**Kick-off: compact servo motor with holding brake**

We sell servo drives to builders of small handling and dosing machines. They keep asking for a small motor to go with them, with a holding brake and a shaft position that is known at switch-on. A contract factory will build 12,000 a year under our name. It belongs in the upper part of the market: reliability comes first, but cost still counts.

**Performance.** 0.18 N·m continuous at standstill, 0.6 N·m peak, 140 W, 8000 rpm. Our drive runs on 230 V and gives 1.5 A continuous and 4.6 A peak per phase. With power off the brake must hold 0.4 N·m. The drive releases it with 24 V, plus or minus 10%. Position must be absolute over at least 3,000 turns. The drive must be told when the winding overheats.

**Mounting.** The flange is 40 mm square, with a 30 h7 pilot 2.5 mm high and four M4 screws on a 46 mm circle, put in from the motor's side. The shaft is 8 h7, plain, 25 mm long. It carries 30 N across its middle and 12 N along it at full speed.

**Room.** With the cables leading toward the shaft, at most 140 mm behind the flange face and 70 mm from the underside to the highest point. Motors must then fit side by side at 50 mm pitch. Mass below 0.75 kg.

**Cables.** Two existing cables, power (nine-way) and feedback (twelve-way), both with 15 mm quick-locking round plugs. The installer must be able to point them forward, back or to either side by hand, and they must stay there.

**Surroundings.** Indoor machines, air up to 40 °C, IP54. Assume the motor is bolted to an aluminium plate about 250 mm square and 6 mm thick.

**Service.** A workshop must be able to change the position sensor or the brake without cutting a wire.

Processes and suppliers are open.

The designer's answer:

**What the numbers ask for**

8000 rpm is 838 rad/s, so 140 W means 0.167 N·m at full speed, close to the standstill figure. Heat therefore sets the size of the winding. The 30 N acts 12.5 mm in front of the flange. The brake must work from a cold coil at 26.4 V to a hot one at 21.6 V. The 40 mm flange leaves little width, so everything goes in line: bearing, winding, bearing, brake, encoder.

**Getting enough copper into 36 mm**

The stator is 36 mm across with a 19 mm bore and a 19 mm stack, which leaves 2 mm of housing at the flats. It has nine teeth and the rotor six poles. At 8000 rpm that is 400 Hz, which 0.35 mm sheet suits.

A one-piece stator would be simpler, but a winding needle would have to pass a slot opening of 1.2 mm and keep a lane free between the coils. I choose nine separate teeth, wound outside and pushed into a ring. Each takes 112 turns of 0.224 mm wire: 4.4 mm² of copper in a coil section of 8.6 mm², or 51%. A needle-wound slot at about 35% would lose nearly half as much heat again.

The motor gives 0.158 N·m per ampere when hot. Continuous torque needs 0.18 / 0.158 = 1.14 A, and peak needs 3.8 A before saturation. Back-EMF at full speed is 0.158 × 838 / √3 = 76 V between phases, well inside a 230 V drive. At the rated 1.16 A the copper loses 3 × 1.16² × 9 Ω = 36 W cold and about 50 W hot. Epoxy round the coil ends carries heat to the aluminium.

**A rotor that stays together and runs smoothly**

Twelve magnets sit on a 13.5 mm sintered core. Each weighs 0.8 g and pulls outward with about 0.0008 × 0.0077 × 838² = 4 N; glue and a 0.25 mm glass wrap hold it. The rotor is 18 mm across, so the air gap is 0.5 mm. Six poles and nine teeth cog 18 times a turn, every 20°. The second magnet row is turned by 10°, half that step.

**Bearings and shaft**

A sealed 608 fits the 8 mm shaft and leaves 4 mm of wall inside the pilot, 3.5 mm at the circlip's groove. The rear bearing is a 626, 50.5 mm behind it. The front one carries 30 × 67 / 50.5 = 40 N, small for its size, so grease will set the life, which is still to be calculated. Bending in the 42CrMo4 shaft is 30 × 16.5 = 495 N·mm, about 10 MPa. A wave washer of about 25 N presses the rotor forward against a circlip. That exceeds the 12 N thrust, so the shaft does not shift.

**Two housings, with a plate between**

One long tube would save a joint. But 1.2° of core draft over 113.5 mm costs 2.4 mm a side, more than the wall beside the stator. So a front housing holds the motor and a rear one slides over the brake and takes the encoder. A bearing plate, pressed into the front housing with 0.015 to 0.065 mm of interference, carries the rear bearing and the brake. The housings meet face to face on bare metal, with two M2.5 screws and a spring pin.

The press fit alone would also have to carry the brake's torque and the earth between plate and housing. If it slipped, a hanging load could fall, and if it lost contact, the housing could become live. So a lock screw, M2.5 from below, pulls a boss on the plate against the rear housing's bore. The brake's 0.58 N·m loads it with 0.58 / 0.0167 = 35 N, and the pin and the two housing screws pass torque and earth on to the front housing. Locking compound under its head closes the hole. The torque and the earth's resistance are to be tested.

**A brake that tolerates its supply**

A permanent-magnet brake is strong for its size, but its coil must cancel the magnet: too much current fails as surely as too little. Here the current runs from 26.4 / 65 = 0.41 A cold to about 0.24 A at 120 °C. A spring-applied brake only needs enough, so I take that.

Four 19 N springs press an armature on a friction disc with two faces at 10.95 mm mean radius: 2 × 0.35 × 76 × 0.01095 = 0.58 N·m. The new gap is 0.1 mm. I estimate that the hot coil at 21.6 V still releases it at 0.21 mm.

The brake sits behind the rear bearing. In front of it, lining dust would reach the magnets, and the bearings would stand 28 mm further apart. Behind it, the brake is built and gauged on the bench, then fixed with two screws. A slot down its whole side takes the motor's leads, so they stay inside its 32.6 mm outline.

**Position at switch-on**

A resolver is tough but forgets how many turns it has made. I buy an optical absolute encoder with 4096 turns. Its hollow shaft sits on the motor shaft's tail, and a 0.3 mm spring-steel support stops the case from turning while it follows run-out.

**Two plugs that turn together**

Two separate swivelling connectors on 25 mm flanges need 50 mm side by side, the whole motor pitch. In line, the rear one would point into the front one. So one head carries both barrels, 19 mm apart, on a single hollow swivel. It turns 180° one way and 140° the other, to a lug. A squeezed O-ring holds it, with an estimated 0.7 N·m. Different keys in the barrels keep the plugs from being swapped, and the earth pin leads by 1.5 mm.

**Processes at 12,000 a year**

- Housings, cover and bearing plate are die-cast in A380 and turned or drilled where they need it. This asks for draft and even walls; a cored ring behind the flange keeps the wall round the front bearing even.
- Connector base, head and lid are die-cast zinc, nickel-plated, with 1.5 mm walls in head and lid.
- Laminations, armature, counterplate and torque support are stamped. The two brake plates are then ground.
- Rotor core, brake body and hub are pressed and sintered.
- End caps, bobbin and contact inserts are moulded.
- Shaft and brake spacers are turned and ground. The friction disc is pressed, and gaskets are cut from sheet or pressed.
- Bearings, magnets, O-rings, encoder, pins and screws are bought.

**Leads, assembly and service**

Phase and thermistor leads cross the plate in a silicone grommet, run along the brake's slot in a sleeve and rise through the lined swivel. Loops in the head take up the twist.

The stator is shrunk into the warm front housing and potted. Then come rotor, front bearing, plate, brake, hub, rear housing with its lock screw, encoder, connector and cover. In the workshop the lock screw must come out before the rear housing is drawn off. Contact pins clip into their inserts and come out with a release tube, so the leads can be drawn back through the swivel.

**Check against the brief**

- Continuous torque: 1.16 A of the 1.5 A available. The winding is estimated at 120 °C, against 155 °C for its class. But at standstill one phase can make twice its share of the heat; its temperature must be worked out before release, then tested on the plate in air at 40 °C.
- Peak torque: 3.8 A of the 4.6 A available, before saturation, which may use up most of that margin; to be tested.
- 140 W and 8000 rpm: voltage and current suffice on paper; to be tested.
- Brake: 0.58 N·m by calculation; to be tested, together with the press fit and the lock screw that carry it. Release at 21.6 V hot is to be tested.
- Position: 4096 turns for the 3,000 asked, met. Overheating: two 155 °C thermistors in series, each between two coil ends, touch all three phases. One alone would miss a phase, which at standstill can carry twice the current of either other and so make 2² = 4 times the heat. That they switch in time is to be tested.
- Flange and shaft: drawn to the brief's sizes, so met, though two of the four screws need an angled key, since the rear housing's full corners close their channels from behind. Shaft loads: met by calculation. Even tripled for the circlip groove's notch, 10 MPa is far below the steel's fatigue strength of about 400 MPa, and 40 N is about 1% of the 608's load rating.
- Length: 127 of 140 mm, met. With the barrels pointing back, they reach 146 mm.
- Height: 62 of 70 mm, met.
- Pitch: the head overhangs one side by 1.9 mm, making 41.9 of 50 mm, met. Plugs turned sideways need more.
- Mass: estimated at 0.66 kg; to be weighed.
- Plugs: six of the nine ways and ten of the twelve are used. Pin layout, keys and encoder signals are still to be agreed with the buyer.
- Cable directions: the swivel reaches all four. Forward, plug and cable bend have 52 mm before the machine's plate; whether they fit is to be checked from the cables' sizes. Holding in place is to be tested.
- IP54: to be tested. At the shaft it rests on the bearing's own seal.
- Service without cutting a wire: met for the encoder, whose leads unplug. For the brake, the hub must first be warmed to free its retaining compound and drawn off, since the armature's 7 mm bore cannot pass it; to be tested.
- Cost: not costed; quotes are needed before release.

There are two weak spots, and both stay open. The brake has only about 0.08 mm of wear before it may fail to release, so it is for holding, not for regular stopping. The number of emergency stops this allows has to be calculated and put to the buyer. Its disc has 0.6° of play on the hub; the buyer must say whether a held axis may move that far, or the hub needs a closer fit.

design.py (build123d, millimetres) builds the pieces and their assembly, and ends with product, the parts list, where each made piece names the folder of its shop programs. Its other words: bodies: what moves as one, the first standing still; joins: how the copies of a body hold; joints: a tree, each at 0 in the pose drawn; after: joints that move first; holds_by: the pair that keeps a setting, or hand, or load; stops: copies that meet at the end of a range; springs: their two ends; cables: drawn only; order: each copy with the way it comes from, and how far; show: about six seconds of the product at work; part_of: the larger machine; yearly: how many are made in a year; spec: the ratings, loads, sizes and flows of such a product; drives: what moves each axis; tools: tool points with their payload; tolerances: datums, sizes and fits that matter, by piece. Part 1 of 3:

FILE: design.py
"""Brushless servo motor, 40 mm frame, with holding brake, multi-turn encoder and swivelling twin connector.

Pieces on the motor's axis are built along their own z, which points from the flange to the rear; their x points to
the far side and their y up. X_... is a distance behind the flange face. The connector is built about its swivel.
"""
import functools
import math

from build123d import *


# Front housing; its flange is the 40 mm servo flange: pilot 30 h7, four M4 holes on a 46 circle
FRAME = 40
HALF = FRAME / 2
FRONT_LENGTH = 48.5
X_BAND = FRONT_LENGTH  # the housings are screwed face to face, on bare metal, which carries the load and the earth
EAR_T, EAR_R = 4, 0.8
PILOT_D, PILOT_H = 30, 2.5
BOLT_CIRCLE, BOLT_HOLE = 46, 4.3
CHANNEL_AT, CHANNEL_R = 13.3, 3  # key channel along each edge: its walls from the axis, its corner
RELIEF_AT, RELIEF_R, RELIEF_END = 11.3, 7, 15.7  # room for a mounting screw's head
FLARE = 2  # draft of channels and reliefs
EDGE_R = 0.5
LEAD_IN = 0.3
FRONT_BEARING = (8, 22, 7, 12.5)  # 608: bore, outside, width, inner ring
X_FRONT_BEARING = 0.5
SHOULDER_D, X_WINDING_ROOM, WINDING_ROOM_D = 19.4, 9, 34
CORED_RING, X_CORED_RING = (13.3, 16.3), 3.5  # keeps the wall round the bearing even
REGISTER_D, X_PLATE = 37, 43.5
DOWEL_D, DOWEL_L, DOWEL_AT, DOWEL_OUT, DOWEL_HOLE = 2, 6, (-11, 17.3), 2.5, 2.1  # a spring pin in the joint face clocks the rear housing

# Rear housing and cover: two opposite corners are relieved for screws, the other two hold pockets and bosses
REAR_LENGTH, BAND = 65, 3
CORNER_R = 3
BARREL_R = (18.1, 18.7)  # at the band and at the rear end
TOP_LIP, SIDE_LIP, LIP_BLEND = 9.5, 6, 0.6
BOSS_LENGTH = 13.5
HOUSING_SCREWS = [(17.3, 11), (-11, -17.3)]
COVER_SCREWS = [(11.2, 17), (-17, -11.2)]
SEAT_D, SEAT_DEPTH = 33.4, 42.5  # bored over the whole length of the brake
CHAMBER_R = 17.2  # at the rear end
CORE_DRAFT = 1.2
POCKET = (18.4, 16.6, 2)  # corner pocket at the rear end: side, top, corner radius
X_CORED_CORNER, CORED_CORNER_SIDE, CORED_CORNER_R = 54.5, 11.9, 3.5  # keeps the full corners light
SUPPORT_SCREWS = [(-14.9, 13.1), (14.9, -13.1)]
WINDOW_D, WINDOW_DEPTH = 16.5, 5.5  # under the connector
GASKET_T, GASKET_SQUEEZED = 0.5, 0.4
COVER_LAND_D = 3.2  # under each screw: sets the gasket's squeeze and earths the cover
COVER_LENGTH, COVER_FLANGE = 13.1, 2
COVER_HALF, COVER_LIPS, COVER_BARREL_R, COVER_EDGE_R = 19.6, (8.1, 4.5), 18.3, 0.8
COVER_DRAFT = 1.5
COVER_WALL, COVER_ROOM_R, COVER_POCKET = 1.8, 16.9, (17.1, 15.3, 1.5)
COVER_PILOT_H, COVER_PILOT_FROM, COVER_PILOT_PLAY = 1.9, 12.5, 0.25
X_COVER = X_BAND + REAR_LENGTH + GASKET_SQUEEZED
LABEL = (26, 19.5, 2.5, 0.15)  # length, width, corner, thickness
X_LABEL = 32
AXIS_TAG, X_AXIS_TAG, Z_AXIS_TAG = (50.5, 12, 0.1), 81.5, 21  # a strip of 12 mm label tape on the near side

# Stator: nine wound teeth; with the six poles they give 0.158 N m an ampere when hot, so 0.18 N m at 1.16 A
TEETH, FIRST_TOOTH = 9, 0
STATOR_D, STATOR_BORE, X_STACK = 36, 19, 15.5
SHRINK = 0.06  # interference of the stator in its housing, of which 0.02 is left when hot
STACK, LAMINATION_T, LAMINATIONS = 19, 0.35, 52  # stacked to height; bonding varnish takes the 4% between the sheets
LAMINATION_PITCH = (STACK - LAMINATION_T) / (LAMINATIONS - 1)
TOOTH_W, SHOE_AT, YOKE_AT = 3.6, 10.6, 14.9
SHOE_ANGLE, SHOE_SLOPE, SHOE_W = 16.5, 25, 6
TONGUE_R, TONGUE_ANGLE = 17, 2
PEG_AT, PEG_D, PEG_H = 16, 1.2, 1.2
LINER_T, LINER_R, LINER_LAP = 0.2, 0.2, 1.5  # it laps both end caps: 1.7 mm of creepage from wire to iron, all under resin
LINER_LIP, LINER_FLAP = 1.5, 4.7  # along the shoe, and folded back over the coil to part the phases
CAP_PLINTH_H, CAP_PLINTH_W = LINER_LAP + 0.1, 4.8  # its foot has the tooth's outline and lies under the liners
CAP_H, CAP_BED_H, CAP_BED_R = 5.1, 2.2, 0.5
CAP_INNER, CAP_INNER_W, CAP_OUTER_R, CAP_OUTER_W = 9.8, 6.2, 16.8, 9.4  # flanges
CAP_SLOT_W, CAP_SLOT_DEPTH = 1, 1.5  # for the coil's ends
COIL_BUILD = (1.7, 2.7)  # at the shoe and at the yoke
BOARD_OD, BOARD_ID, BOARD_T, BOARD_POST_HOLE = 35, 20.5, 1.2, 1.4
X_BOARD = X_STACK + STACK + CAP_H
COIL_PAD_ANGLE, COIL_PAD_HOLE, COIL_END_D, COIL_END_OUT = 10, 0.6, 0.5, 0.4  # either side of each tooth
LEAD_PAD_R, PHASE_HOLE, PHASE_PADS = 12, 0.9, (116, 136, 156)  # radius, hole, angles
THERMISTOR_D, THERMISTOR_L, THERMISTOR_HOLE = 2.4, 5.5, 2.6  # over its sleeves
THERMISTOR_R, THERMISTOR_ANGLES, THERMISTOR_DIP = 12.4, (60, 100), 1.85  # each dips through the ring board, between two coil ends; together they touch all three phases
PHASE_WIRE, BRAKE_WIRE, SIGNAL_WIRE = 1.1, 0.8, 0.7  # over their FEP insulation
X_POTTING = (X_WINDING_ROOM + 0.1, X_PLATE - 1)  # 1.3 of resin over the live joints, and 1 of head room under the bearing plate

# Rotor
SHAFT_D, SHAFT_OUT = 8, 25  # 8 h7 x 25, plain
COLLAR_D, CORE_SEAT_D, NECK_D, TAIL_D, X_SHAFT_END = 10.5, 8.01, 7.8, 6, 101
KNURL = (2, 9)  # from the collar: a straight knurl that drives the rotor core, drawn plain
BEARING_PRESS = 0.006  # k5 seats
FLAT_DEPTH = 0.5
CENTRE_D = 2.5  # centre hole
CORE_D, POLES, SKEW = 13.5, 6, 10
MAGNET_T, MAGNET_EDGE, MAGNET_ANGLE, MAGNET_L = 2, 0.7, 54, 9.4
WRAP_T = 0.25
BORE_CLIP = dict(groove=23, slot=1.1, t=1, lug=4.2, back=2.5, hole=2, gap=5.1)  # DIN 472 22 x 1
FRONT_CLIP = dict(groove=7.6, slot=0.9, t=0.8, lug=3.2, back=1.5, hole=1.2, wide=2.4, gap=1.8)  # DIN 471 8 x 0.8
HUB_CLIP = dict(groove=5.7, slot=0.8, t=0.7, lug=2.7, back=1.3, hole=1.2, wide=2.4, gap=1.5)  # DIN 471 6 x 0.7

# Bearing plate, pressed into the front housing; the press tool clocks it by its tapped holes, which also draw it out
REAR_BEARING = (6, 19, 6, 10.2)  # 626
X_REAR_BEARING = 51.5
WAVE = (18.6, 15.3, 0.25, 1)  # wave washer, 1.9 high when free: outside, inside, sheet, working height
WAVE_TAKE_UP = 0.3  # its room is this much shorter: it gains that by taking up the play of the bore circlip and the bearings
X_WEB, WEB_T, DISH_R, HUB_R = 50.5, 2, 14.6, 11.3
PLATE_PRESS, PLATE_SUNK, SPIGOT_PLAY = 0.04, 0.05, 0.03  # its shoulder lies under the joint face and takes no screw load
CORD, GROOVE_W, GROOVE_DEPTH = 1, 1.3, 0.75  # O-rings
X_SEALS = (45.2, 50.5)
X_PRESS_LANDS = [X_SEALS[0] + side * CORD for side in (-1, 1)]  # either side of the front seal
WIRE_SLOT = (90, 150)  # angles
GROMMET_WALL, GROMMET_LIP, GROMMET_LIP_ANGLE = 0.6, 0.8, 3
LOBE_W, EARTH_BOSS_D, EARTH_R, EARTH_ANGLE, X_EARTH = 4.8, 5, 13.9, 168, 56
TAG = (4.8, 2.7, 0.3, 4.9, 2.4, 1.2)  # ring, hole, thickness, eye's distance, tail's width, eye
PLATE_DRAFT = 2
X_LOCK, LOCK_W, LOCK_SEAT, LOCK_SEAT_D = 56, 6, 2, 5  # a screw from below ties the plate to the rear housing, for the brake's torque and the earth

# Brake, built and gauged as a unit. 4 springs x 19 N on two faces at 11 mm give 0.58 N m with the lining's least friction
# of 0.35, and still 0.4 N m at 0.24. At 120 C and 21.6 V the coil pulls 140 N over the new gap of 0.1 and 85 N over 0.2; it
# releases up to 0.21, twice the new gap, which leaves 0.08 for wear from the widest new one
X_BRAKE, BRAKE_D, BRAKE_H, BRAKE_BORE = 60, 32.6, 21, 6.6
BRAKE_PILOT_D, BRAKE_PILOT_H = 13, 1.5
COIL_GROOVE, COIL_DEPTH = (15.6, 23.4), 17.5
LEAD_ANGLE, LEAD_SLOT_W, LEAD_SLOT_AT = 115, 6.6, 11  # a slot down the whole pot lets the coil in with its leads, and takes the motor's leads
LEAD_NOTCH_W, LEAD_NOTCH_AT = 7.4, 12.3  # in armature and counterplate
SLEEVE_AT, SLEEVE_H, SLEEVE_WALL, X_SLEEVE = 14.4, 3.2, 0.3, (75, 90)  # lies flattened in the slot, inside the brake's outline
BRAKE_PITCH_R = 14
MOUNT_ANGLES, SPACER_ANGLES, SPRING_ANGLES = (90, 270), (60, 180, 300), (30, 150, 210, 330)  # from the lead slot
BOBBIN_WALL, BOBBIN_L, BOBBIN_LUG_AT = 0.8, 17.1, 12.9
SPLICE_PAD = (1.1, 5, 4)  # height, width, length
SPRING_D, SPRING_WIRE, SPRING_COILS, SPRING_FREE = 3, 0.6, 13, 14.7
SPRING_POCKET_D, SPRING_POCKET_DEPTH = 3.2, 12
BRAKE_GAP, ARMATURE_T, DISC_T, COUNTER_T = 0.1, 2.3, 3, 1.8  # ground plates and spacers and a faced disc hold the gap within 0.03
DISC_D, LINING_BORE, LINING_H, ARMATURE_BORE, COUNTER_BORE = 23.8, 20, 0.3, 7, 15
SPACER_D, SPACER_BORE, SPACER_PLAY, MOUNT_NOTCH = 3.4, 2.1, 0.1, 4.2
SPACER_L = BRAKE_GAP + ARMATURE_T + DISC_T
SPRING_FITTED = SPRING_POCKET_DEPTH + BRAKE_GAP
HUB_SQUARE, HUB_CORNER_R, HUB_L, HUB_PLAY = 10.6, 1.5, 4, 0.04  # 0.6 degrees of backlash
X_ARMATURE = X_BRAKE + BRAKE_H + BRAKE_GAP
X_DISC = X_ARMATURE + ARMATURE_T
X_COUNTER = X_DISC + DISC_T
X_HUB = X_DISC + 0.6

# Encoder with a blind hollow shaft of 6 mm, and its torque support
X_SUPPORT, SUPPORT_T = 92, 0.3
SUPPORT_RING, SUPPORT_ARM, SUPPORT_SWEEP, SUPPORT_NECK, SUPPORT_EAR = (11, 21.6), (12.2, 14.4), 60, 3.6, 5.6
ENCODER_D, ENCODER_L, ENCODER_NECK_D, ENCODER_NECK_L = 32, 28, 22, 9
ENCODER_SHAFT_D, ENCODER_SCREW_SEAT = 9, 22
ENCODER_HOLES_R, ENCODER_HOLES_ANGLE = 8.2, 50
PLUG, PLUG_ANGLE, PLUG_R = (5, 9, 2.2), 134, 8.5  # length, width, height
X_ENCODER = X_SUPPORT + SUPPORT_T

# Twin connector, in sizes from its swivel on the housing's top face
X_SWIVEL, Y_SWIVEL = 99, -2.7  # off centre, toward the wire way
BASE, BASE_T, BASE_R, BASE_HOLES = 25, 2.8, 2.6, 19.8  # the 25 mm connector flange
BASE_PAD_T, BASE_PAD_D = 1, 5.4
BASE_GASKET, BASE_RECESS = (20.5, 16.5, 1), 0.8  # its recess stays inside the screws' pads
SWIVEL_D, SWIVEL_PLAY, SWIVEL_BORE, SWIVEL_TOP, SWIVEL_SEAT_D = 14, 0.1, 10, 10.5, 20.4
SWIVEL_GAP = 0.3  # the head can be pushed down by this to let the snap ring in
# An O-ring under the head lifts it against the snap ring with about 100 N, and holds it with about 0.7 N m
FRICTION_RING_D, FRICTION_CORD, FRICTION_SQUEEZED, FRICTION_GROOVE_W = 17, 1.5, 1.15, 2.1
Z_SWIVEL_SEAL, Z_SNAP, SNAP_WIRE = 6.3, 9, 1
SNAP_GROOVE_R = 0.6  # DIN 7993 A14, on a root of 13
BUSH_WALL, BUSH_LIP_D = 0.8, 12
SWIVEL_RANGE = (-180, 140)
STOP_LUG, STOP_R, STOP_H = (285, 303), (10.4, 12.3), 1.4
HEAD_UNDERSIDE, HEAD_AXIS, HEAD_FRONT, HEAD_TAIL_R, HEAD_TAPER = 4.5, 12.3, -35.5, 13, 27
LOBE_R, BARREL_PITCH, VALLEY_R = 9.7, 19, 3
SHELL, SHELL_DRAFT = 1.5, 2
HEAD_HUB_D, HEAD_HUB_TOP = 18, 9.3
HEAD_EARTH_AT, HEAD_EARTH_TOP, HEAD_EARTH_ANGLE = -20.5, 11.2, -75  # boss and tag that bond the head to the earth pin
BARREL_D, BARREL_L, CAM_D, MOUTH_EDGE = 15.2, 11.2, 16.4, 0.2  # takes a 15 mm quick-locking round plug
CAM = [(MOUTH_EDGE, -2.3), (MOUTH_EDGE, 1.8), (6.8, 6.2), (7.5, 0.7), (BARREL_L, 0.7), (BARREL_L, -2.3)]  # ramp and latch, from the mouth
MOUTH_D, MOUTH_DEPTH, INSERT_SEAT_D, BARREL_END = 13, 10.5, 11, -31
# Keys from the mouth on, which meet the plug 3 mm before any pin does: (angle, width) in the power and the feedback barrel
PLUG_KEYS, PLUG_KEY_AT = ([(270, 2.2), (35, 1.2)], [(270, 2.2), (180, 1.2)]), 5.7
LID_TOP, LID_PAD_W, LID_PAD_FRONT, LID_PAD_R, LID_BLEND = 21.8, 12.4, -16.9, 20, 0.4
LID_SCREW_AT, LID_RECESS_D, LID_RECESS_DEPTH = -12.3, 8.4, 2.6
LID_BOSS_D, LID_SOCKET_DEPTH, HEAD_BOSS_D, HEAD_BOSS_TOP = 11, 0.8, 7.8, 17.8
LID_RIM, LID_SEAL_FRONT, LID_SEAL_W, LID_SEAL_T, LID_SEAL_SQUEEZED = 0.7, -34, 0.9, 1, 0.8  # a gasket in a rebate behind the rim
LID_GROOVES, LID_GROOVE_DEPTH = [(44, -8.5), (59, -11.5), (74, -14.5)], 0.25  # angle from the crown, where it ends
LID_MARK_AT, LID_MARK_D, LID_MARK_DEPTH = -32.7, 4.2, 0.35
INSERT_D, INSERT_L, INSERT_FLANGE_D, INSERT_FLANGE_T, KEY_W = 10.8, 7, 12.2, 1.5, 1.4
INSERT_BACK, SHROUD_L, SHROUD_WALL = 11.5, 7, 0.8  # the power insert's shroud keeps 3 mm of air between phases and shell
POWER_PIN, SIGNAL_PIN = (1, 1.5), (0.6, 1.1)  # contact, and the neck in which it floats
PIN_NECK, PIN_LEDGE = (4, 6), 0.35  # from the mating face: the clip latches before the neck, the collar stops behind it
PIN_OUT, EARTH_PIN_OUT, PIN_COLLAR, PIN_END = 5, 6.5, 0.6, 9.5  # the earth makes first and breaks last
CLIP_L, CLIP_T, CLIP_W = 3, 0.08, 0.5  # the two lances of a pin's clip

# Screws: pitch, head, head's height, key, clearance hole
SCREW = {2: (0.4, 3.8, 2, 1.5, 2.3), 2.5: (0.45, 4.5, 2.5, 2, 2.8), 3: (0.5, 5.5, 3, 2.5, 3.2), 4: (0.7, 7.4, 2.4, 3.9, 4.3)}
# Blind threads: size, thread's depth, drill's depth
HOUSING_THREAD, COVER_THREAD, SUPPORT_THREAD = (2.5, 6, 7.2), (2, 6.3, 7.4), (3, 5.5, 6.4)
SHAFT_THREAD, LID_THREAD, BASE_THREAD = (3, 7.6, 9), (4, 7.7, 9.4), (2.5, 6.5, 7.5)
SHORT_BASE_THREAD = (2.5, 3.8, 4.5)  # the base's near front screw: it stops above the torque support's thread
BRAKE_THREAD, SPACER_THREAD = (2, 4.7, 5.7), (2, 5.5, 6.5)
EARTH_THREAD, HEAD_EARTH_THREAD = (2.5, 4.5, 7), (2.5, 4.4, 5.1)
LOCK_THREAD = (2.5, 5.8, 6.5)  # from the screw's seat in the rear housing, 1.3 outside the plate's boss

UP = (Align.CENTER, Align.CENTER, Align.MIN)


def polar(r, angle):
    return r * math.cos(math.radians(angle)), r * math.sin(math.radians(angle))


def slope(angle):
    return math.tan(math.radians(angle))


TOOTH_ANGLES = [FIRST_TOOTH + 360 / TEETH * k for k in range(TEETH)]
BRAKE_SCREWS, SPACER_PLACES, SPRING_PLACES = [[polar(BRAKE_PITCH_R, LEAD_ANGLE + a) for a in angles] for angles in (MOUNT_ANGLES, SPACER_ANGLES, SPRING_ANGLES)]
THERMISTOR_PLACES, X_THERMISTOR_TOP = [polar(THERMISTOR_R, a) for a in THERMISTOR_ANGLES], X_BOARD - THERMISTOR_DIP + THERMISTOR_L
ENCODER_HOLES = [polar(ENCODER_HOLES_R, ENCODER_HOLES_ANGLE + 180 * k) for k in range(2)]
BASE_SCREWS = [(i * BASE_HOLES / 2, j * BASE_HOLES / 2) for i in (-1, 1) for j in (-1, 1)]
BARRELS = (-BARREL_PITCH / 2, BARREL_PITCH / 2)  # power, feedback
# Six of the plug's nine ways are open, with 2.5 mm of air or more between a phase and any other pin
PHASE_WAYS, EARTH_WAY, BRAKE_WAYS = [polar(3.2, a) for a in (15, 90, 165)], (0, -0.9), [(2.3, -2.5), (-2.3, -2.5)]
SIGNAL_WAYS = [polar(3.75, 110 + 40 * k) for k in range(9)] + [polar(1.35, 90 + 120 * k) for k in range(3)]  # 12 ways
ACROSS = Plane((0, 0, 0), z_dir=(1, 1, 0))  # mirrors one relieved corner into the other


def profile(*points):
    """A half section (radius, z), to be revolved about z."""
    with BuildSketch(Plane.XZ) as section:
        Polygon(*points, align=None)
    return section.sketch


def sector(inner, outer, start, end):
    """Part of a ring, between two angles."""
    with BuildSketch() as ring:
        with BuildLine():
            ThreePointArc(polar(outer, start), polar(outer, (start + end) / 2), polar(outer, end))
            Line(polar(outer, end), polar(inner, end))
            ThreePointArc(polar(inner, end), polar(inner, (start + end) / 2), polar(inner, start))
            Line(polar(inner, start), polar(outer, start))
        make_face()
    return ring.sketch


def tapped_hole(size, thread, drill):
    """A blind thread that goes down from z = 0, with the rest of its tap drill."""
    core = (size - SCREW[size][0]) / 2
    with BuildPart() as hole:
        revolve(profile((0, 0), (size / 2, 0), (size / 2, -thread), (core, -thread), (core, -drill), (0, -drill - core * slope(31))), Axis.Z)
    return hole.part


def drilled_hole(d, depth):
    """A blind hole that goes down from z = 0."""
    with BuildPart() as hole:
        revolve(profile((0, 0), (d / 2, 0), (d / 2, -depth), (0, -depth - d / 2 * slope(31))), Axis.Z)
    return hole.part


# Housings


def corner_cut(at, radius):
    """The section of a channel in the corner between +x and +y."""
    far = HALF + 5
    out = at - (far - at) * slope(FLARE)
    with BuildSketch() as cut:
        Polygon((at, at), (far, out), (far, far), (out, far), align=None)
        fillet(cut.vertices().sort_by_distance((0, 0, 0))[0], radius)
    return cut.sketch


def frame_section(channels):
    """The square body, with a key channel in the corners at these angles and the others rounded."""
    with BuildSketch() as section:
        RectangleRounded(FRAME, FRAME, CORNER_R)
        for angle in channels:
            add(corner_cut(CHANNEL_AT, CHANNEL_R), rotation=angle - 45, mode=Mode.SUBTRACT)
        fillet([v for v in section.vertices() if max(abs(v.X), abs(v.Y)) > HALF - 0.01 and min(abs(v.X), abs(v.Y)) < CHANNEL_AT], EDGE_R)
    return section.sketch


def screw_relief():
    """What is cut away behind one ear of the flange."""
    lean = slope(FLARE) / math.sqrt(2)
    with BuildPart() as relief:
        extrude(corner_cut(RELIEF_AT, RELIEF_R), amount=RELIEF_END + 5)
        split(bisect_by=Plane((*polar(BOLT_CIRCLE / 2, 45), EAR_T), z_dir=(lean, lean, 1)), keep=Keep.TOP)
        split(bisect_by=Plane((*polar(BOLT_CIRCLE / 2, 45), RELIEF_END), z_dir=(-lean, -lean, 1)), keep=Keep.BOTTOM)
        for end, radius in ((0, 0.7), (-1, 2)):
            fillet([e for e in relief.faces().sort_by(Axis.Z)[end].edges() if max(e.center().X, e.center().Y) < HALF + 4], radius)
    return relief.part


@functools.cache
def front_body():
    """The outside of the front housing, behind the flange face."""
    with BuildPart() as body:
        extrude(frame_section((45, 135, 225, 315)), amount=FRONT_LENGTH)
        with BuildSketch():
            RectangleRounded(FRAME, FRAME, EAR_R)
        extrude(amount=2 * EAR_T)
        relief = screw_relief()
        with PolarLocations(0, 4):
            add(relief, mode=Mode.SUBTRACT)
    return body.part


def front_bore():
    """The turned bore of the front housing, (radius, z) from the pilot's face to the rear."""
    seat, groove = FRONT_BEARING[1] / 2, BORE_CLIP["groove"] / 2
    slot, shoulder = X_FRONT_BEARING - BORE_CLIP["slot"], X_FRONT_BEARING + FRONT_BEARING[2]
    room, stator, register = WINDING_ROOM_D / 2, STATOR_D / 2, REGISTER_D / 2
    return [(seat + LEAD_IN, -PILOT_H), (seat, LEAD_IN - PILOT_H), (seat, slot), (groove, slot), (groove, X_FRONT_BEARING), (seat, X_FRONT_BEARING),
            (seat, shoulder), (SHOULDER_D / 2, shoulder), (SHOULDER_D / 2, X_WINDING_ROOM), (room - LEAD_IN, X_WINDING_ROOM), (room, X_WINDING_ROOM + LEAD_IN),
            (room, X_STACK), (stator, X_STACK), (stator, X_PLATE - 0.5), (stator + 0.15, X_PLATE), (register, X_PLATE),
            (register, FRONT_LENGTH - 0.8), (register + LEAD_IN, FRONT_LENGTH)]


def cored_ring():
    """The groove that is cast behind the flange, between the bearing's hub and the outer wall."""
    (inner, outer), top = CORED_RING, X_WINDING_ROOM + 1
    lean = (top - X_CORED_RING) * slope(4)
    with BuildPart() as ring:
        with BuildSketch(Plane.XZ) as section:
            Polygon((inner, top), (inner + lean, X_CORED_RING), (outer - lean, X_CORED_RING), (outer, top), align=None)
            fillet(section.vertices().group_by(Axis.Y)[0], 0.9)
        revolve(axis=Axis.Z)
    return ring.part


def make_front_housing():
    ring, dowel_hole = cored_ring(), drilled_hole(DOWEL_D, DOWEL_L - DOWEL_OUT)
    with BuildPart() as housing:
        add(front_body())
        add(ring, mode=Mode.SUBTRACT)
        revolve(profile((0, 0), (PILOT_D / 2, 0), (PILOT_D / 2, LEAD_IN - PILOT_H), (PILOT_D / 2 - LEAD_IN, -PILOT_H), (0, -PILOT_H)), Axis.Z)
        revolve(profile((0, -PILOT_H), *front_bore(), (0, FRONT_LENGTH)), Axis.Z, mode=Mode.SUBTRACT)
        with PolarLocations(BOLT_CIRCLE / 2, 4, start_angle=45):
            Cylinder(BOLT_HOLE / 2, EAR_T + 1, align=UP, mode=Mode.SUBTRACT)
        thread = tapped_hole(*HOUSING_THREAD)
        with Locations(*[(x, y, FRONT_LENGTH) for x, y in HOUSING_SCREWS]):
            add(thread, mode=Mode.SUBTRACT)
        with Locations((*DOWEL_AT, FRONT_LENGTH)):
            add(dowel_hole, mode=Mode.SUBTRACT)
    return housing.part


def corner_relief(top_lip, side_lip):
    """The section that a relieved corner loses, before its barrel is put back."""
    far, lean = HALF + 5, slope(FLARE)
    x = (top_lip + (HALF - side_lip - HALF * lean) * lean) / (1 - lean**2)
    with BuildSketch() as cut:
        Polygon((x, side_lip + (HALF - x) * lean), (far, side_lip - 5 * lean), (far, far), (top_lip - 5 * lean, far), align=None)
    return cut.sketch


@functools.cache
def rear_body():
    """The outside of the rear housing: screw band, relieved barrel and the cover's bosses."""
    with BuildPart() as relief:
        extrude(Plane.XY.offset(BAND) * corner_relief(TOP_LIP, SIDE_LIP), amount=REAR_LENGTH - BAND - BOSS_LENGTH)
        extrude(Plane.XY.offset(BAND + 1) * corner_relief(CHANNEL_AT, SIDE_LIP), amount=REAR_LENGTH - BAND - 1)
        with Locations((0, 0, BAND)):
            Cone(*BARREL_R, REAR_LENGTH - BAND, align=UP, rotation=(0, 0, 135), mode=Mode.SUBTRACT)
        fillet([e for e in relief.faces().filter_by(GeomType.CONE).edges() if e.bounding_box().size.Z > 1], LIP_BLEND)
    with BuildPart() as body:
        extrude(frame_section((45, 225)), amount=REAR_LENGTH)
        add([relief.part, relief.part.mirror(ACROSS)], mode=Mode.SUBTRACT)
    return body.part


def corner_pockets(side, top, radius):
    """The section of the pockets in the two full corners."""
    with BuildSketch() as pockets:
        with Locations((-side / 2, top / 2), (side / 2, -top / 2)):
            RectangleRounded(side, top, radius)
    return pockets.sketch


@functools.cache
def rear_room():
    """The cored inside of the rear housing: chamber, corner pockets and cored corners."""
    side, top, radius = POCKET
    deep = X_BAND + REAR_LENGTH - X_SUPPORT
    lost = deep * slope(CORE_DRAFT)
    with BuildPart() as room:
        Cone(CHAMBER_R - REAR_LENGTH * slope(CORE_DRAFT), CHAMBER_R, REAR_LENGTH, align=UP, rotation=(0, 0, 45))
        for face in corner_pockets(side, top, radius).faces():
            extrude(Plane.XY.offset(REAR_LENGTH) * face, amount=deep, dir=(0, 0, -1), taper=CORE_DRAFT)
        for face in corner_pockets(CORED_CORNER_SIDE, top - lost, CORED_CORNER_R).faces():
            extrude(Plane.XY.offset(REAR_LENGTH - deep) * face, amount=X_SUPPORT - X_CORED_CORNER, dir=(0, 0, -1), taper=CORE_DRAFT)
    return room.part


def rear_seat():
    """The turned bore over bearing plate and brake, (radius, z)."""
    r = SEAT_D / 2
    return [(r + LEAD_IN, 0), (r, 0.8), (r, SEAT_DEPTH), (r - 1, SEAT_DEPTH + 1)]


def make_rear_housing():
    with BuildPart() as housing:
        add(rear_body())
        add(rear_room(), mode=Mode.SUBTRACT)
        revolve(profile((0, 0), *rear_seat(), (0, SEAT_DEPTH + 1)), Axis.Z, mode=Mode.SUBTRACT)
        with Locations(*HOUSING_SCREWS):
            Cylinder(SCREW[2.5][4] / 2, BAND, align=UP, mode=Mode.SUBTRACT)
        dowel_hole = drilled_hole(DOWEL_HOLE, DOWEL_OUT + 0.5)
        with Locations(Location((*DOWEL_AT, 0), (180, 0, 0))):
            add(dowel_hole, mode=Mode.SUBTRACT)
        cover_thread, support_thread = tapped_hole(*COVER_THREAD), tapped_hole(*SUPPORT_THREAD)
        with Locations(*[(x, y, REAR_LENGTH) for x, y in COVER_SCREWS]):
            add(cover_thread, mode=Mode.SUBTRACT)
        with Locations(*[(x, y, X_SUPPORT - X_BAND) for x, y in SUPPORT_SCREWS]):
            add(support_thread, mode=Mode.SUBTRACT)
        with Locations(Plane((0, -HALF, X_LOCK - X_BAND), x_dir=(0, 0, 1), z_dir=(0, -1, 0))):
            Cylinder(LOCK_SEAT_D / 2, 2 * LOCK_SEAT, mode=Mode.SUBTRACT)
            Cylinder(SCREW[2.5][4] / 2, 10, mode=Mode.SUBTRACT)
        base_thread, short_thread = tapped_hole(*BASE_THREAD), tapped_hole(*SHORT_BASE_THREAD)
        with Locations(Plane((Y_SWIVEL, HALF, X_SWIVEL - X_BAND), x_dir=(0, 0, 1), z_dir=(0, 1, 0))):
            Cylinder(WINDOW_D / 2, 2 * WINDOW_DEPTH, mode=Mode.SUBTRACT)
            with Locations(BASE_SCREWS[0]):
                add(short_thread, mode=Mode.SUBTRACT)
            with Locations(*BASE_SCREWS[1:]):
                add(base_thread, mode=Mode.SUBTRACT)
    return housing.part


def relieved_corners(top_lip, side_lip, barrel_r):
    """What both relieved corners lose outside a barrel."""
    with BuildSketch() as cut:
        add(corner_relief(top_lip, side_lip))
        Circle(barrel_r, mode=Mode.SUBTRACT)
        fillet(cut.vertices().sort_by_distance((0, 0, 0))[:2], LIP_BLEND)
    return [cut.sketch, cut.sketch.mirror(ACROSS)]


def joint_face():
    """The outline that rear housing, gasket and cover share."""
    with BuildSketch() as face:
        add(frame_section((45, 225)))
        add(relieved_corners(CHANNEL_AT, SIDE_LIP, BARREL_R[1]), mode=Mode.SUBTRACT)
    return face.sketch


def chamber_section(radius, pocket):
    with BuildSketch() as room:
        Circle(radius)
        add(corner_pockets(*pocket))
    return room.sketch


def gasket_section():
    with BuildSketch() as gasket:
        add(joint_face())
        add(chamber_section(CHAMBER_R, POCKET), mode=Mode.SUBTRACT)
        with Locations(*COVER_SCREWS):
            Circle(COVER_LAND_D / 2 + 0.1, mode=Mode.SUBTRACT)
    return gasket.sketch


def make_cover_gasket():
    with BuildPart() as gasket:
        extrude(gasket_section(), amount=GASKET_T)
    return gasket.part


def cover_section():
    """The cover's outside where it leaves its flange."""
    with BuildSketch(Plane.XY.offset(COVER_FLANGE)) as cup:
        RectangleRounded(2 * COVER_HALF, 2 * COVER_HALF, CORNER_R)
        add(relieved_corners(*COVER_LIPS, COVER_BARREL_R), mode=Mode.SUBTRACT)
        fillet([v for v in cup.vertices() if min(abs(v.X), abs(v.Y)) < COVER_LIPS[0] + 1 and max(abs(v.X), abs(v.Y)) > COVER_HALF - 0.01], COVER_EDGE_R + 0.4)
    return cup.sketch


def cover_room():
    """The cored inside of the cover, from under its pilots."""
    deep = COVER_LENGTH - COVER_WALL + COVER_PILOT_H
    with BuildPart() as room:
        with Locations((0, 0, -COVER_PILOT_H)):
            Cone(COVER_ROOM_R, COVER_ROOM_R - deep * slope(COVER_DRAFT + 0.5), deep, align=UP, rotation=(0, 0, 45))
        for face in corner_pockets(*COVER_POCKET).faces():
            extrude(Plane.XY.offset(-COVER_PILOT_H) * face, amount=deep, dir=(0, 0, 1), taper=COVER_DRAFT + 0.5)
        fillet(room.faces().sort_by(Axis.Z)[-1].edges(), 0.8)
    return room.part


def make_rear_cover():
    side, top, radius = POCKET
    with BuildPart() as cover:
        extrude(cover_section(), amount=COVER_LENGTH - COVER_FLANGE, dir=(0, 0, 1))
        draft(cover.faces().sort_by(Axis.Z)[1:-1], Plane.XY.offset(COVER_FLANGE), COVER_DRAFT)
        fillet(cover.faces().sort_by(Axis.Z)[-1].edges(), COVER_EDGE_R)
        extrude(joint_face(), amount=COVER_FLANGE, dir=(0, 0, 1), taper=COVER_DRAFT)
        with BuildSketch():  # pilots that enter the housing's corner pockets
            add(corner_pockets(side - COVER_PILOT_PLAY, top - COVER_PILOT_PLAY, radius))
            Rectangle(2 * COVER_PILOT_FROM, FRAME, mode=Mode.SUBTRACT)
            Rectangle(FRAME, 2 * (COVER_PILOT_FROM - 2), mode=Mode.SUBTRACT)
        extrude(amount=-COVER_PILOT_H, taper=COVER_DRAFT)
        add(cover_room(), mode=Mode.SUBTRACT)
        with Locations(*[(x, y, -GASKET_SQUEEZED) for x, y in COVER_SCREWS]):
            Cylinder(COVER_LAND_D / 2, GASKET_SQUEEZED, align=UP)
            Cylinder(SCREW[2][4] / 2, GASKET_SQUEEZED + COVER_FLANGE, align=UP, mode=Mode.SUBTRACT)
    return cover.part


def make_label():
    with BuildPart() as label:
        with BuildSketch():
            RectangleRounded(*LABEL[:3])
        extrude(amount=LABEL[3])
    return label.part


def make_axis_tag():
    with BuildPart() as tag:
        Box(*AXIS_TAG, align=UP)
    return tag.part


# Connector


def head_plan(inset, front):
    """The head from above: straight sides that taper into a round tail about the swivel."""
    r, half = HEAD_TAIL_R - inset, BARREL_PITCH / 2 + LOBE_R + 2
    x, y = polar(r, 90 - HEAD_TAPER)
    shoulder = x - (half - y) / slope(HEAD_TAPER)
    with BuildSketch(Plane.XY.offset(HEAD_AXIS)) as plan:
        with BuildLine():
            Polyline((x, y), (shoulder, half), (front, half), (front, -half), (shoulder, -half), (x, -y))
            ThreePointArc((x, -y), (r, 0), (x, y))
        make_face()
    return plan.sketch


def lobes(inset):
    """The head from the front: two round lobes with a valley between them."""
    with BuildSketch(Plane.YZ.offset(HEAD_FRONT - 1)) as section:
        with Locations((0, HEAD_AXIS)):
            with Locations(*[(y, 0) for y in BARRELS]):
                Circle(LOBE_R - inset)
            reach = LOBE_R + VALLEY_R
            rise = math.sqrt(reach**2 - BARRELS[1] ** 2)
            Rectangle(BARREL_PITCH * (VALLEY_R + inset) / reach, 2 * rise * (LOBE_R - inset) / reach)
            with Locations((0, rise), (0, -rise)):
                Circle(VALLEY_R + inset, mode=Mode.SUBTRACT)
    return section.sketch


def head_body(inset, front):
    """The head's lower half; with an inset, the room in it."""
    with BuildPart() as body:
        extrude(lobes(inset), amount=HEAD_TAIL_R - HEAD_FRONT + 2)
        with Locations((BARREL_END - 1 - inset if inset else BARREL_END - 1.5, 0, 0)):
            Box(HEAD_TAIL_R - HEAD_FRONT, BARREL_PITCH, HEAD_AXIS, align=(Align.MIN, Align.CENTER, Align.MIN))
        extrude(head_plan(inset, front), amount=HEAD_AXIS - HEAD_UNDERSIDE - inset, dir=(0, 0, -1), taper=SHELL_DRAFT, mode=Mode.INTERSECT)
    return body.part


def barrel():
    """One barrel along x from its mouth, with a locking cam above and below."""
    with BuildPart() as cam:
        with BuildSketch():
            Polygon(*CAM, align=None)
        extrude(amount=CAM_D, dir=(0, 0, 1))
        Cylinder(CAM_D / 2, 3 * BARREL_L, rotation=(0, 90, 0), mode=Mode.INTERSECT)
    with BuildPart() as tube:
        with BuildSketch(Plane.YZ):
            Circle(BARREL_D / 2)
        extrude(amount=BARREL_END - HEAD_FRONT + BARREL_L + 1)
        chamfer(tube.edges().sort_by(Axis.X)[0], MOUTH_EDGE)
        add([cam.part, cam.part.rotate(Axis.X, 180)])
        split(bisect_by=Plane((BARREL_END - HEAD_FRONT + BARREL_L, 0, 0), z_dir=(1, 0, slope(1))), keep=Keep.BOTTOM)
    return tube.part


def plug_key(width):
    """A rib along the +y wall of a barrel's mouth, with a lead-in at its front."""
    wall = MOUTH_D / 2 + 0.5
    with BuildPart() as key:
        with BuildSketch(Plane.YZ.offset(MOUTH_DEPTH)):
            with Locations((PLUG_KEY_AT, 0)):
                Rectangle(BARREL_D / 2 - PLUG_KEY_AT, width + 0.2, align=(Align.MIN, Align.CENTER))
        extrude(amount=-MOUTH_DEPTH, taper=1)
        split(bisect_by=Plane((0, wall, 0), z_dir=(1, 0.6, 0)), keep=Keep.TOP)
    return key.part


def barrel_bore(keys):
    """The room in one barrel, along x from its mouth: plug socket with its keys, insert seat and keyway."""
    through = BARREL_END - HEAD_FRONT + BARREL_L + 0.5
    mouth, seat = MOUTH_D / 2, INSERT_SEAT_D / 2
    ribs = [plug_key(width).rotate(Axis.X, angle) for angle, width in keys]
    with BuildPart() as bore:
        with BuildSketch():
            Polygon((0, 0), (0, mouth + 0.5), (0.5, mouth + 0.18), (MOUTH_DEPTH, mouth), (MOUTH_DEPTH, seat + 0.1), (through, seat), (through, 0), align=None)
        revolve(axis=Axis.X)
        add(ribs, mode=Mode.SUBTRACT)
        with BuildSketch(Plane.YZ.offset(MOUTH_DEPTH)):
            Rectangle(KEY_W + 0.4, INSERT_FLANGE_D / 2 + 0.25, align=(Align.CENTER, Align.MIN))
        extrude(amount=through - MOUTH_DEPTH, taper=1)
    return bore.part


def head_room():
    """The room for the leads, behind the wall that carries the barrels."""
    with BuildPart() as room:
        add(head_body(SHELL, BARREL_END - 1))
        split(bisect_by=Plane((BARREL_END, 0, HEAD_AXIS), z_dir=(1, 0, slope(1))), keep=Keep.TOP)
    return room.part


@functools.cache
def head_casting():
    """The head without its swivel bore and threads."""
    mouths = [(HEAD_FRONT - BARREL_L, y, HEAD_AXIS) for y in BARRELS]
    tube, bores, floor = barrel(), [barrel_bore(keys) for keys in PLUG_KEYS], HEAD_UNDERSIDE + SHELL
    with BuildPart() as head:
        add(head_body(0, HEAD_FRONT))
        add(head_room(), mode=Mode.SUBTRACT)
        for mouth, bore in zip(mouths, bores):
            with Locations(mouth):
                add(tube)
                add(bore, mode=Mode.SUBTRACT)
        with Locations((HEAD_EARTH_AT, 0, floor)):
            Cone(EARTH_BOSS_D / 2 + 0.2, EARTH_BOSS_D / 2, HEAD_EARTH_TOP - floor, align=UP)
        with Locations((0, 0, floor)):
            Cone(HEAD_HUB_D / 2 + 0.1, HEAD_HUB_D / 2, HEAD_HUB_TOP - floor, align=UP)
        with Locations((LID_SCREW_AT, 0, floor)):
            Cone(HEAD_BOSS_D / 2 + 0.3, HEAD_BOSS_D / 2, HEAD_BOSS_TOP - floor, align=UP)
        tooth = sector(*STOP_R, STOP_LUG[1] - 360 - SWIVEL_RANGE[0], STOP_LUG[0] - SWIVEL_RANGE[1])
        extrude(Plane.XY.offset(HEAD_UNDERSIDE) * tooth, amount=STOP_H, dir=(0, 0, -1))
    return head.part


def swivel_bore():
    """(radius, z): a lead-in for the seal, and at the top a 45 degree seat that hoops the snap ring into its groove."""
    r, seat = SWIVEL_D / 2, Z_SNAP - SNAP_WIRE / math.sqrt(2)
    return [(r + 0.4, HEAD_UNDERSIDE), (r, HEAD_UNDERSIDE + 0.7), (r, seat), (r + HEAD_HUB_TOP - seat, HEAD_HUB_TOP)]


def make_connector_head():
    lid_thread, earth_thread = tapped_hole(*LID_THREAD), tapped_hole(*HEAD_EARTH_THREAD)
    with BuildPart() as head:
        add(head_casting())
        revolve(profile((0, HEAD_UNDERSIDE), *swivel_bore(), (0, HEAD_HUB_TOP)), Axis.Z, mode=Mode.SUBTRACT)
        with Locations((LID_SCREW_AT, 0, HEAD_BOSS_TOP)):
            add(lid_thread, mode=Mode.SUBTRACT)
        with Locations((HEAD_EARTH_AT, 0, HEAD_EARTH_TOP)):
            add(earth_thread, mode=Mode.SUBTRACT)
    return head.part


def lid_body(inset, front):
    """The lid with its flat pad; with an inset, the room in it."""
    with BuildPart() as pad:
        with BuildSketch(Plane.XY.offset(LID_TOP - inset)):
            with Locations((LID_PAD_FRONT + LID_PAD_R, 0)):
                Circle(LID_PAD_R - inset)
            Rectangle(4 * LID_PAD_R, LID_PAD_W, mode=Mode.INTERSECT)
        extrude(amount=LID_TOP - inset - HEAD_AXIS, dir=(0, 0, -1), taper=-12)
        fillet(pad.faces().sort_by(Axis.Z)[-1].edges(), LID_BLEND)
    with BuildPart() as body:
        extrude(lobes(inset), amount=HEAD_TAIL_R - HEAD_FRONT + 2)
        add(pad.part)
        extrude(head_plan(inset, front), amount=LOBE_R + 1, dir=(0, 0, 1), taper=SHELL_DRAFT, mode=Mode.INTERSECT)
        if not inset:  # a blend along the upper edge of the tail
            walls = [f for f in body.faces() if 0 < f.normal_at().Z < 2 * slope(SHELL_DRAFT) and f.center().X > LID_SCREW_AT]
            fillet([e for f in walls for e in f.edges() if e.center().Z > HEAD_AXIS + 0.6 * LOBE_R], LID_BLEND)
    return body.part


def lid_groove(angle, end):
    """A fine step along the far lobe, open upward so that it leaves the die."""
    y, z = polar(LOBE_R - LID_GROOVE_DEPTH, 90 - angle)
    with BuildPart() as groove:
        with BuildSketch(Plane.YZ.offset(HEAD_FRONT + 1)):
            with Locations((BARRELS[1] + y, HEAD_AXIS + z)):
                Polygon((0, 0), (2, -0.1), (2, 2), (-0.1, 2), align=None)
        extrude(amount=end - HEAD_FRONT - 1)
    return groove.part


def seal_bed(inset, low, high, wide):
    """All that lies inside the lid's rim between two heights over the parting, with an arch this wide over each barrel."""
    front = LID_SEAL_FRONT + inset - LID_RIM
    with BuildPart() as bed:
        extrude(head_plan(inset, front).translate((0, 0, low)), amount=high - low, dir=(0, 0, 1))
        Box(200, BARREL_PITCH + 2 * (LOBE_R - inset), 200, mode=Mode.INTERSECT)
        if wide:
            with BuildSketch(Plane.YZ.offset(front)):
                with Locations(*[(y, HEAD_AXIS) for y in BARRELS]):
                    Circle(BARREL_D / 2 + high)
            extrude(amount=wide)
            split(bisect_by=Plane.XY.offset(HEAD_AXIS + low), keep=Keep.TOP)
    return bed.part


def make_lid_gasket():
    """Runs round the head's rim and over both barrels."""
    low, inset = (LID_SEAL_SQUEEZED - LID_SEAL_T) / 2, LID_RIM + 0.1
    with BuildPart() as gasket:
        add(seal_bed(inset, low, low + LID_SEAL_T, LID_SEAL_W))
        add(seal_bed(inset + LID_SEAL_W, low, low + LID_SEAL_T, 0), mode=Mode.SUBTRACT)
        with BuildSketch(Plane.YZ.offset(HEAD_FRONT)):
            with Locations(*[(y, HEAD_AXIS) for y in BARRELS]):
                Circle(BARREL_D / 2 + low)
        extrude(amount=BARREL_END - HEAD_FRONT, mode=Mode.SUBTRACT)
    return gasket.part


def make_connector_lid():
    rib = BARREL_END + INSERT_FLANGE_T + 0.2
    grooves = [lid_groove(*groove) for groove in LID_GROOVES]
    with BuildPart() as lid:
        add(lid_body(0, HEAD_FRONT))
        add(lid_body(SHELL, rib + SHELL), mode=Mode.SUBTRACT)
        add(seal_bed(LID_RIM, 0, LID_SEAL_SQUEEZED, 1.5 * LID_SEAL_W), mode=Mode.SUBTRACT)
        with BuildPart(mode=Mode.SUBTRACT):  # saddles over the barrels, and the ribs that hold the inserts
            with BuildSketch(Plane.YZ.offset(HEAD_FRONT - 1)):
                with Locations(*[(y, HEAD_AXIS) for y in BARRELS]):
                    Circle(BARREL_D / 2 + 0.05)
            extrude(amount=rib - HEAD_FRONT + 2)
            split(bisect_by=Plane((rib, 0, HEAD_AXIS), z_dir=(1, 0, slope(1))), keep=Keep.BOTTOM)
            with BuildSketch(Plane.YZ.offset(rib - 1)):
                with Locations(*[(y, HEAD_AXIS) for y in BARRELS]):
                    Circle(INSERT_D / 2 + 0.15)
            extrude(amount=SHELL + 2)
        with Locations((LID_SCREW_AT, 0, HEAD_BOSS_TOP - LID_SOCKET_DEPTH)):
            Cone(LID_BOSS_D / 2 - 0.2, LID_BOSS_D / 2, LID_TOP - HEAD_BOSS_TOP, align=UP)
            Cone(HEAD_BOSS_D / 2 + 0.3, HEAD_BOSS_D / 2 + 0.08, LID_SOCKET_DEPTH, align=UP, mode=Mode.SUBTRACT)
            Cylinder(SCREW[4][4] / 2, LOBE_R, align=UP, mode=Mode.SUBTRACT)
        with Locations((LID_SCREW_AT, 0, HEAD_AXIS)):  # lets the head's boss past the valley
            Cone(HEAD_BOSS_D / 2 + 0.6, HEAD_BOSS_D / 2 + 0.3, HEAD_BOSS_TOP - LID_SOCKET_DEPTH - HEAD_AXIS, align=UP, mode=Mode.SUBTRACT)
        with Locations((LID_SCREW_AT, 0, LID_TOP - LID_RECESS_DEPTH)):
            Cone(LID_RECESS_D / 2 - 0.15, LID_RECESS_D / 2, LID_RECESS_DEPTH, align=UP, mode=Mode.SUBTRACT)
        with Locations(*[(LID_MARK_AT, y, HEAD_AXIS + LOBE_R - LID_MARK_DEPTH) for y in BARRELS]):
            Cone(LID_MARK_D / 2 - 0.3, LID_MARK_D / 2 + 0.3, 2 * LID_MARK_DEPTH, align=UP, mode=Mode.SUBTRACT)
        add(grooves + [groove.mirror(Plane.XZ) for groove in grooves], mode=Mode.SUBTRACT)
    return lid.part


def base_flange():
    """The base without its neck."""
    with BuildPart() as flange:
        with BuildSketch():
            RectangleRounded(BASE, BASE, BASE_R)
        extrude(amount=BASE_T, taper=SHELL_DRAFT)
        with BuildSketch(Plane.XY.offset(BASE_PAD_T)):  # the screws' pads, open to the corners
            with GridLocations(BASE_HOLES + BASE_PAD_D, BASE_HOLES + BASE_PAD_D, 2, 2):
                RectangleRounded(2 * BASE_PAD_D, 2 * BASE_PAD_D, BASE_PAD_D / 2)
        extrude(amount=BASE_T, taper=-2 * SHELL_DRAFT, mode=Mode.SUBTRACT)
        with Locations(*BASE_SCREWS):
            Cylinder(SCREW[2.5][4] / 2, BASE_T, align=UP, mode=Mode.SUBTRACT)
        extrude(Plane.XY.offset(BASE_T) * sector(SWIVEL_SEAT_D / 2 - 0.3, STOP_R[1], *STOP_LUG), amount=STOP_H, dir=(0, 0, 1))
        with Locations((0, 0, BASE_T)):
            Cylinder(SWIVEL_SEAT_D / 2, Z_SEAT - BASE_T, align=UP)
    return flange.part


def friction_groove():
    """The cast groove in the seat, (radius, z)."""
    inner, outer, floor = (FRICTION_RING_D - FRICTION_GROOVE_W) / 2, (FRICTION_RING_D + FRICTION_GROOVE_W) / 2, Z_FRICTION_FLOOR
    return [(inner, floor), (outer, floor), (outer, Z_SEAT + 1), (inner, Z_SEAT + 1)]


def base_bore():
    """Gasket recess, funnel and wire passage, (radius, z)."""
    r = SWIVEL_BORE / 2
    return [(BASE_GASKET[0] / 2 + 0.2, 0), (BASE_GASKET[0] / 2 + 0.15, BASE_RECESS), (r + 2.5, BASE_RECESS), (r + 0.2, 3), (r, SWIVEL_TOP)]


Z_SEAT, Z_FRICTION_FLOOR = HEAD_UNDERSIDE - SWIVEL_GAP, HEAD_UNDERSIDE - FRICTION_SQUEEZED


def make_connector_base():
    r = (SWIVEL_D - SWIVEL_PLAY) / 2
    root, low, high = SWIVEL_D / 2 - GROOVE_DEPTH, Z_SWIVEL_SEAL - GROOVE_W / 2, Z_SWIVEL_SEAL + GROOVE_W / 2
    with BuildPart() as base:
        add(base_flange())
        revolve(profile(*friction_groove()), Axis.Z, mode=Mode.SUBTRACT)
        revolve(profile((0, Z_SEAT), (r, Z_SEAT), (r, low), (root, low), (root, high), (r, high),
                        (r, SWIVEL_TOP - 0.6), (r - LEAD_IN, SWIVEL_TOP), (0, SWIVEL_TOP)), Axis.Z)
        with Locations((0, 0, Z_SNAP)):
            Torus((SWIVEL_D - SNAP_WIRE) / 2 + SNAP_GROOVE_R, SNAP_GROOVE_R, mode=Mode.SUBTRACT)
        revolve(profile((0, 0), *base_bore(), (0, SWIVEL_TOP)), Axis.Z, mode=Mode.SUBTRACT)
    return base.part

def make_swivel_bush():
    """Lines the neck and rounds both its rims, so that the leads touch no metal as they twist."""
    (funnel, z_funnel), (waist, z_waist), (r, top) = base_bore()[2:]
    lip, w = BUSH_LIP_D / 2, BUSH_WALL
    flare = z_waist + (z_funnel - z_waist) * (lip - waist) / (funnel - waist)
    with BuildPart() as bush:
        with BuildSketch(Plane.XZ) as section:
            Polygon((lip, flare), (waist, z_waist), (r, top), (lip, top), (lip, top + w), (r - w, top + w), (waist - w, z_waist - 0.4 * w),
                    (lip - 0.7 * w, flare - 0.7 * w), align=None)
            fillet(section.vertices().sort_by(Axis.X)[:2], 1.5 * w)
        revolve(axis=Axis.Z)
    return bush.part


def make_base_gasket():
    with BuildPart() as gasket:
        with BuildSketch():
            Circle(BASE_GASKET[0] / 2)
            Circle(BASE_GASKET[1] / 2, mode=Mode.SUBTRACT)
        extrude(amount=BASE_GASKET[2])
    return gasket.part


def pin_cavity(neck):
    """One way of an insert: a chamber for the clip, the neck, and a chamber that reaches past the crimp."""
    r, wide, (front, rear) = neck / 2, neck / 2 + PIN_LEDGE, PIN_NECK
    with BuildPart() as cavity:
        revolve(profile((0, 0), (wide, 0), (wide, front), (r, front), (r, rear), (wide, rear), (wide, INSERT_BACK), (0, INSERT_BACK)), Axis.Z)
    return cavity.part


def contact_insert(pins, shroud=0):
    """An insert along z from its mating face, with its key toward +y; pins are (contact and neck, ways)."""
    r, flange, tip = INSERT_D / 2, INSERT_L - INSERT_FLANGE_T, INSERT_D / 2 - 0.16
    face = [(tip - SHROUD_WALL - 0.1, 0), (tip - SHROUD_WALL, -shroud), (tip, -shroud)] if shroud else [(r - 0.4, 0)]
    cavities = [(pin_cavity(neck), ways) for (_, neck), ways in pins]
    with BuildPart() as insert:
        revolve(profile((0, 0), *face, (r - 0.08, 0.4), (r, flange), (INSERT_FLANGE_D / 2, flange), (INSERT_FLANGE_D / 2, INSERT_L),
                        (r, INSERT_L), (r - 0.08, INSERT_BACK), (0, INSERT_BACK)), Axis.Z)
        with BuildSketch(Plane.XY.offset(flange)):
            Rectangle(KEY_W, INSERT_FLANGE_D / 2 - 0.1, align=(Align.CENTER, Align.MIN))
        extrude(amount=1 - flange, taper=1)
        for cavity, ways in cavities:
            with Locations(*ways):
                add(cavity, mode=Mode.SUBTRACT)
    return insert.part


def make_power_insert():
    return contact_insert([(POWER_PIN, [*PHASE_WAYS, EARTH_WAY]), (SIGNAL_PIN, BRAKE_WAYS)], SHROUD_L)


def make_signal_insert():
    return contact_insert([(SIGNAL_PIN, SIGNAL_WAYS)])


# Stator


def lamination_section():
    """One tooth along +x, with a tongue on one side of its yoke and a groove on the other."""
    pitch, half, outer = 180 / TEETH, TOOTH_W / 2, (STATOR_D + SHRINK) / 2
    yoke = YOKE_AT * slope(pitch)
    shoe = SHOE_AT - (SHOE_W / 2 - half) * slope(SHOE_SLOPE)
    with BuildSketch() as tooth:
        with BuildLine():
            ThreePointArc(polar(outer, -pitch), (outer, 0), polar(outer, pitch))
            Polyline(polar(outer, pitch), polar(TONGUE_R, pitch + TONGUE_ANGLE), (YOKE_AT, yoke), (YOKE_AT, half), (SHOE_AT, half),
                     (shoe, SHOE_W / 2), polar(STATOR_BORE / 2, SHOE_ANGLE))
            ThreePointArc(polar(STATOR_BORE / 2, SHOE_ANGLE), (STATOR_BORE / 2, 0), polar(STATOR_BORE / 2, -SHOE_ANGLE))
            Polyline(polar(STATOR_BORE / 2, -SHOE_ANGLE), (shoe, -SHOE_W / 2), (SHOE_AT, -half), (YOKE_AT, -half), (YOKE_AT, -yoke),
                     polar(TONGUE_R, TONGUE_ANGLE - pitch), polar(outer, -pitch))
        make_face()
        fillet([v for v in tooth.vertices() if abs(v.Y) < SHOE_W / 2 + 0.01], 0.2)
        with Locations((PEG_AT, 0)):
            Circle(PEG_D / 2, mode=Mode.SUBTRACT)
    return tooth.sketch


def make_lamination():
    with BuildPart() as lamination:
        extrude(lamination_section(), amount=LAMINATION_T, dir=(0, 0, 1))
    return lamination.part


def liner_corners():
    """The liner's middle line: lip on the shoe, the tooth's flank, the yoke, and the flap along the middle of the slot."""
    pitch, y = 180 / TEETH, (TOOTH_W + LINER_T) / 2
    shoe = Vector(SHOE_AT + LINER_T / 2 * slope(45 - SHOE_SLOPE / 2), y)
    yoke = Vector(YOKE_AT - LINER_T / 2, y)
    fold = Vector(yoke.X, yoke.X * slope(pitch) - (LINER_T / 2 + 0.01) / math.cos(math.radians(pitch)))
    return [shoe + polar(LINER_LIP, 90 + SHOE_SLOPE), shoe, yoke, fold, fold - polar(LINER_FLAP, pitch)]


def make_slot_liner():
    """Wraps one side of a coil on the +y flank of a tooth; its flap is folded down after winding."""
    with BuildPart() as liner:
        with BuildSketch(Plane.XY.offset(-LINER_LAP)):
            with BuildLine():
                FilletPolyline(*liner_corners(), radius=LINER_R + LINER_T / 2)
            trace(line_width=LINER_T)
        extrude(amount=STACK + 2 * LINER_LAP, dir=(0, 0, 1))
    return liner.part


COIL_FROM, COIL_TO, COIL_CORE_W = SHOE_AT + LINER_T, YOKE_AT - LINER_T, TOOTH_W + 2 * LINER_T


def cap_flanges():
    """Where an end cap's two flanges stand: on the shoe and on the yoke."""
    with BuildSketch() as inner:
        with Locations((CAP_INNER, 0)):
            Rectangle(COIL_FROM - CAP_INNER, CAP_INNER_W, align=(Align.MIN, Align.CENTER))
    with BuildSketch() as outer:
        with Locations((COIL_TO, 0)):
            Rectangle(CAP_OUTER_R, CAP_OUTER_W, align=(Align.MIN, Align.CENTER))
        Circle(CAP_OUTER_R, mode=Mode.INTERSECT)
    return inner.sketch, outer.sketch


def cap_plinth():
    """The end cap's foot: shoe, tooth and yoke as the iron has them."""
    shoe, half = CAP_PLINTH_W / 2, TOOTH_W / 2
    side = [(CAP_INNER, shoe), (SHOE_AT - (shoe - half) * slope(SHOE_SLOPE), shoe), (SHOE_AT, half), (YOKE_AT, half), (YOKE_AT, CAP_OUTER_W / 2), (HALF, CAP_OUTER_W / 2)]
    with BuildSketch() as plinth:
        Polygon(*[(x, -y) for x, y in side], *reversed(side), align=None)
        Circle(CAP_OUTER_R, mode=Mode.INTERSECT)
    return plinth.sketch


def make_end_cap():
    """Stands on the stack's end at z = 0, pegged into the yoke; it steps out over the liners' ends, and its post carries the ring board."""
    step = Plane.XY.offset(CAP_PLINTH_H)
    with BuildPart() as cap:
        extrude(cap_plinth(), amount=CAP_PLINTH_H, dir=(0, 0, 1))
        with BuildSketch(Plane.YZ.offset(COIL_FROM - 0.5)) as bed:
            with Locations((0, CAP_PLINTH_H)):
                Rectangle(COIL_CORE_W, CAP_BED_H - CAP_PLINTH_H, align=(Align.CENTER, Align.MIN))
            fillet(bed.vertices().group_by(Axis.Y)[-1], CAP_BED_R)
        extrude(amount=COIL_TO - COIL_FROM + 1)
        for flange, high in zip(cap_flanges(), (CAP_H - 0.4, CAP_H)):
            extrude(step * flange, amount=high - CAP_PLINTH_H, taper=0.7)
        with Locations(*[(*polar(PEG_AT, side * COIL_PAD_ANGLE), CAP_H - CAP_SLOT_DEPTH) for side in (-1, 1)]):
            Box(4, CAP_SLOT_W, CAP_H, align=UP, mode=Mode.SUBTRACT)
        with Locations((PEG_AT, 0, CAP_H)):
            Cone(PEG_D / 2 - 0.03, PEG_D / 2 - 0.1, PEG_H, align=UP)
        with Locations((PEG_AT, 0, -PEG_H)):
            Cone(PEG_D / 2 - 0.1, PEG_D / 2 - 0.03, PEG_H, align=UP)
    return cap.part


def coil_outline(at, build):
    with BuildSketch(Plane.YZ.offset(at)) as outline:
        with Locations((0, STACK / 2)):
            RectangleRounded(COIL_CORE_W + 2 * build, STACK + 2 * (CAP_BED_H + build), CAP_BED_R + build)
    return outline.sketch
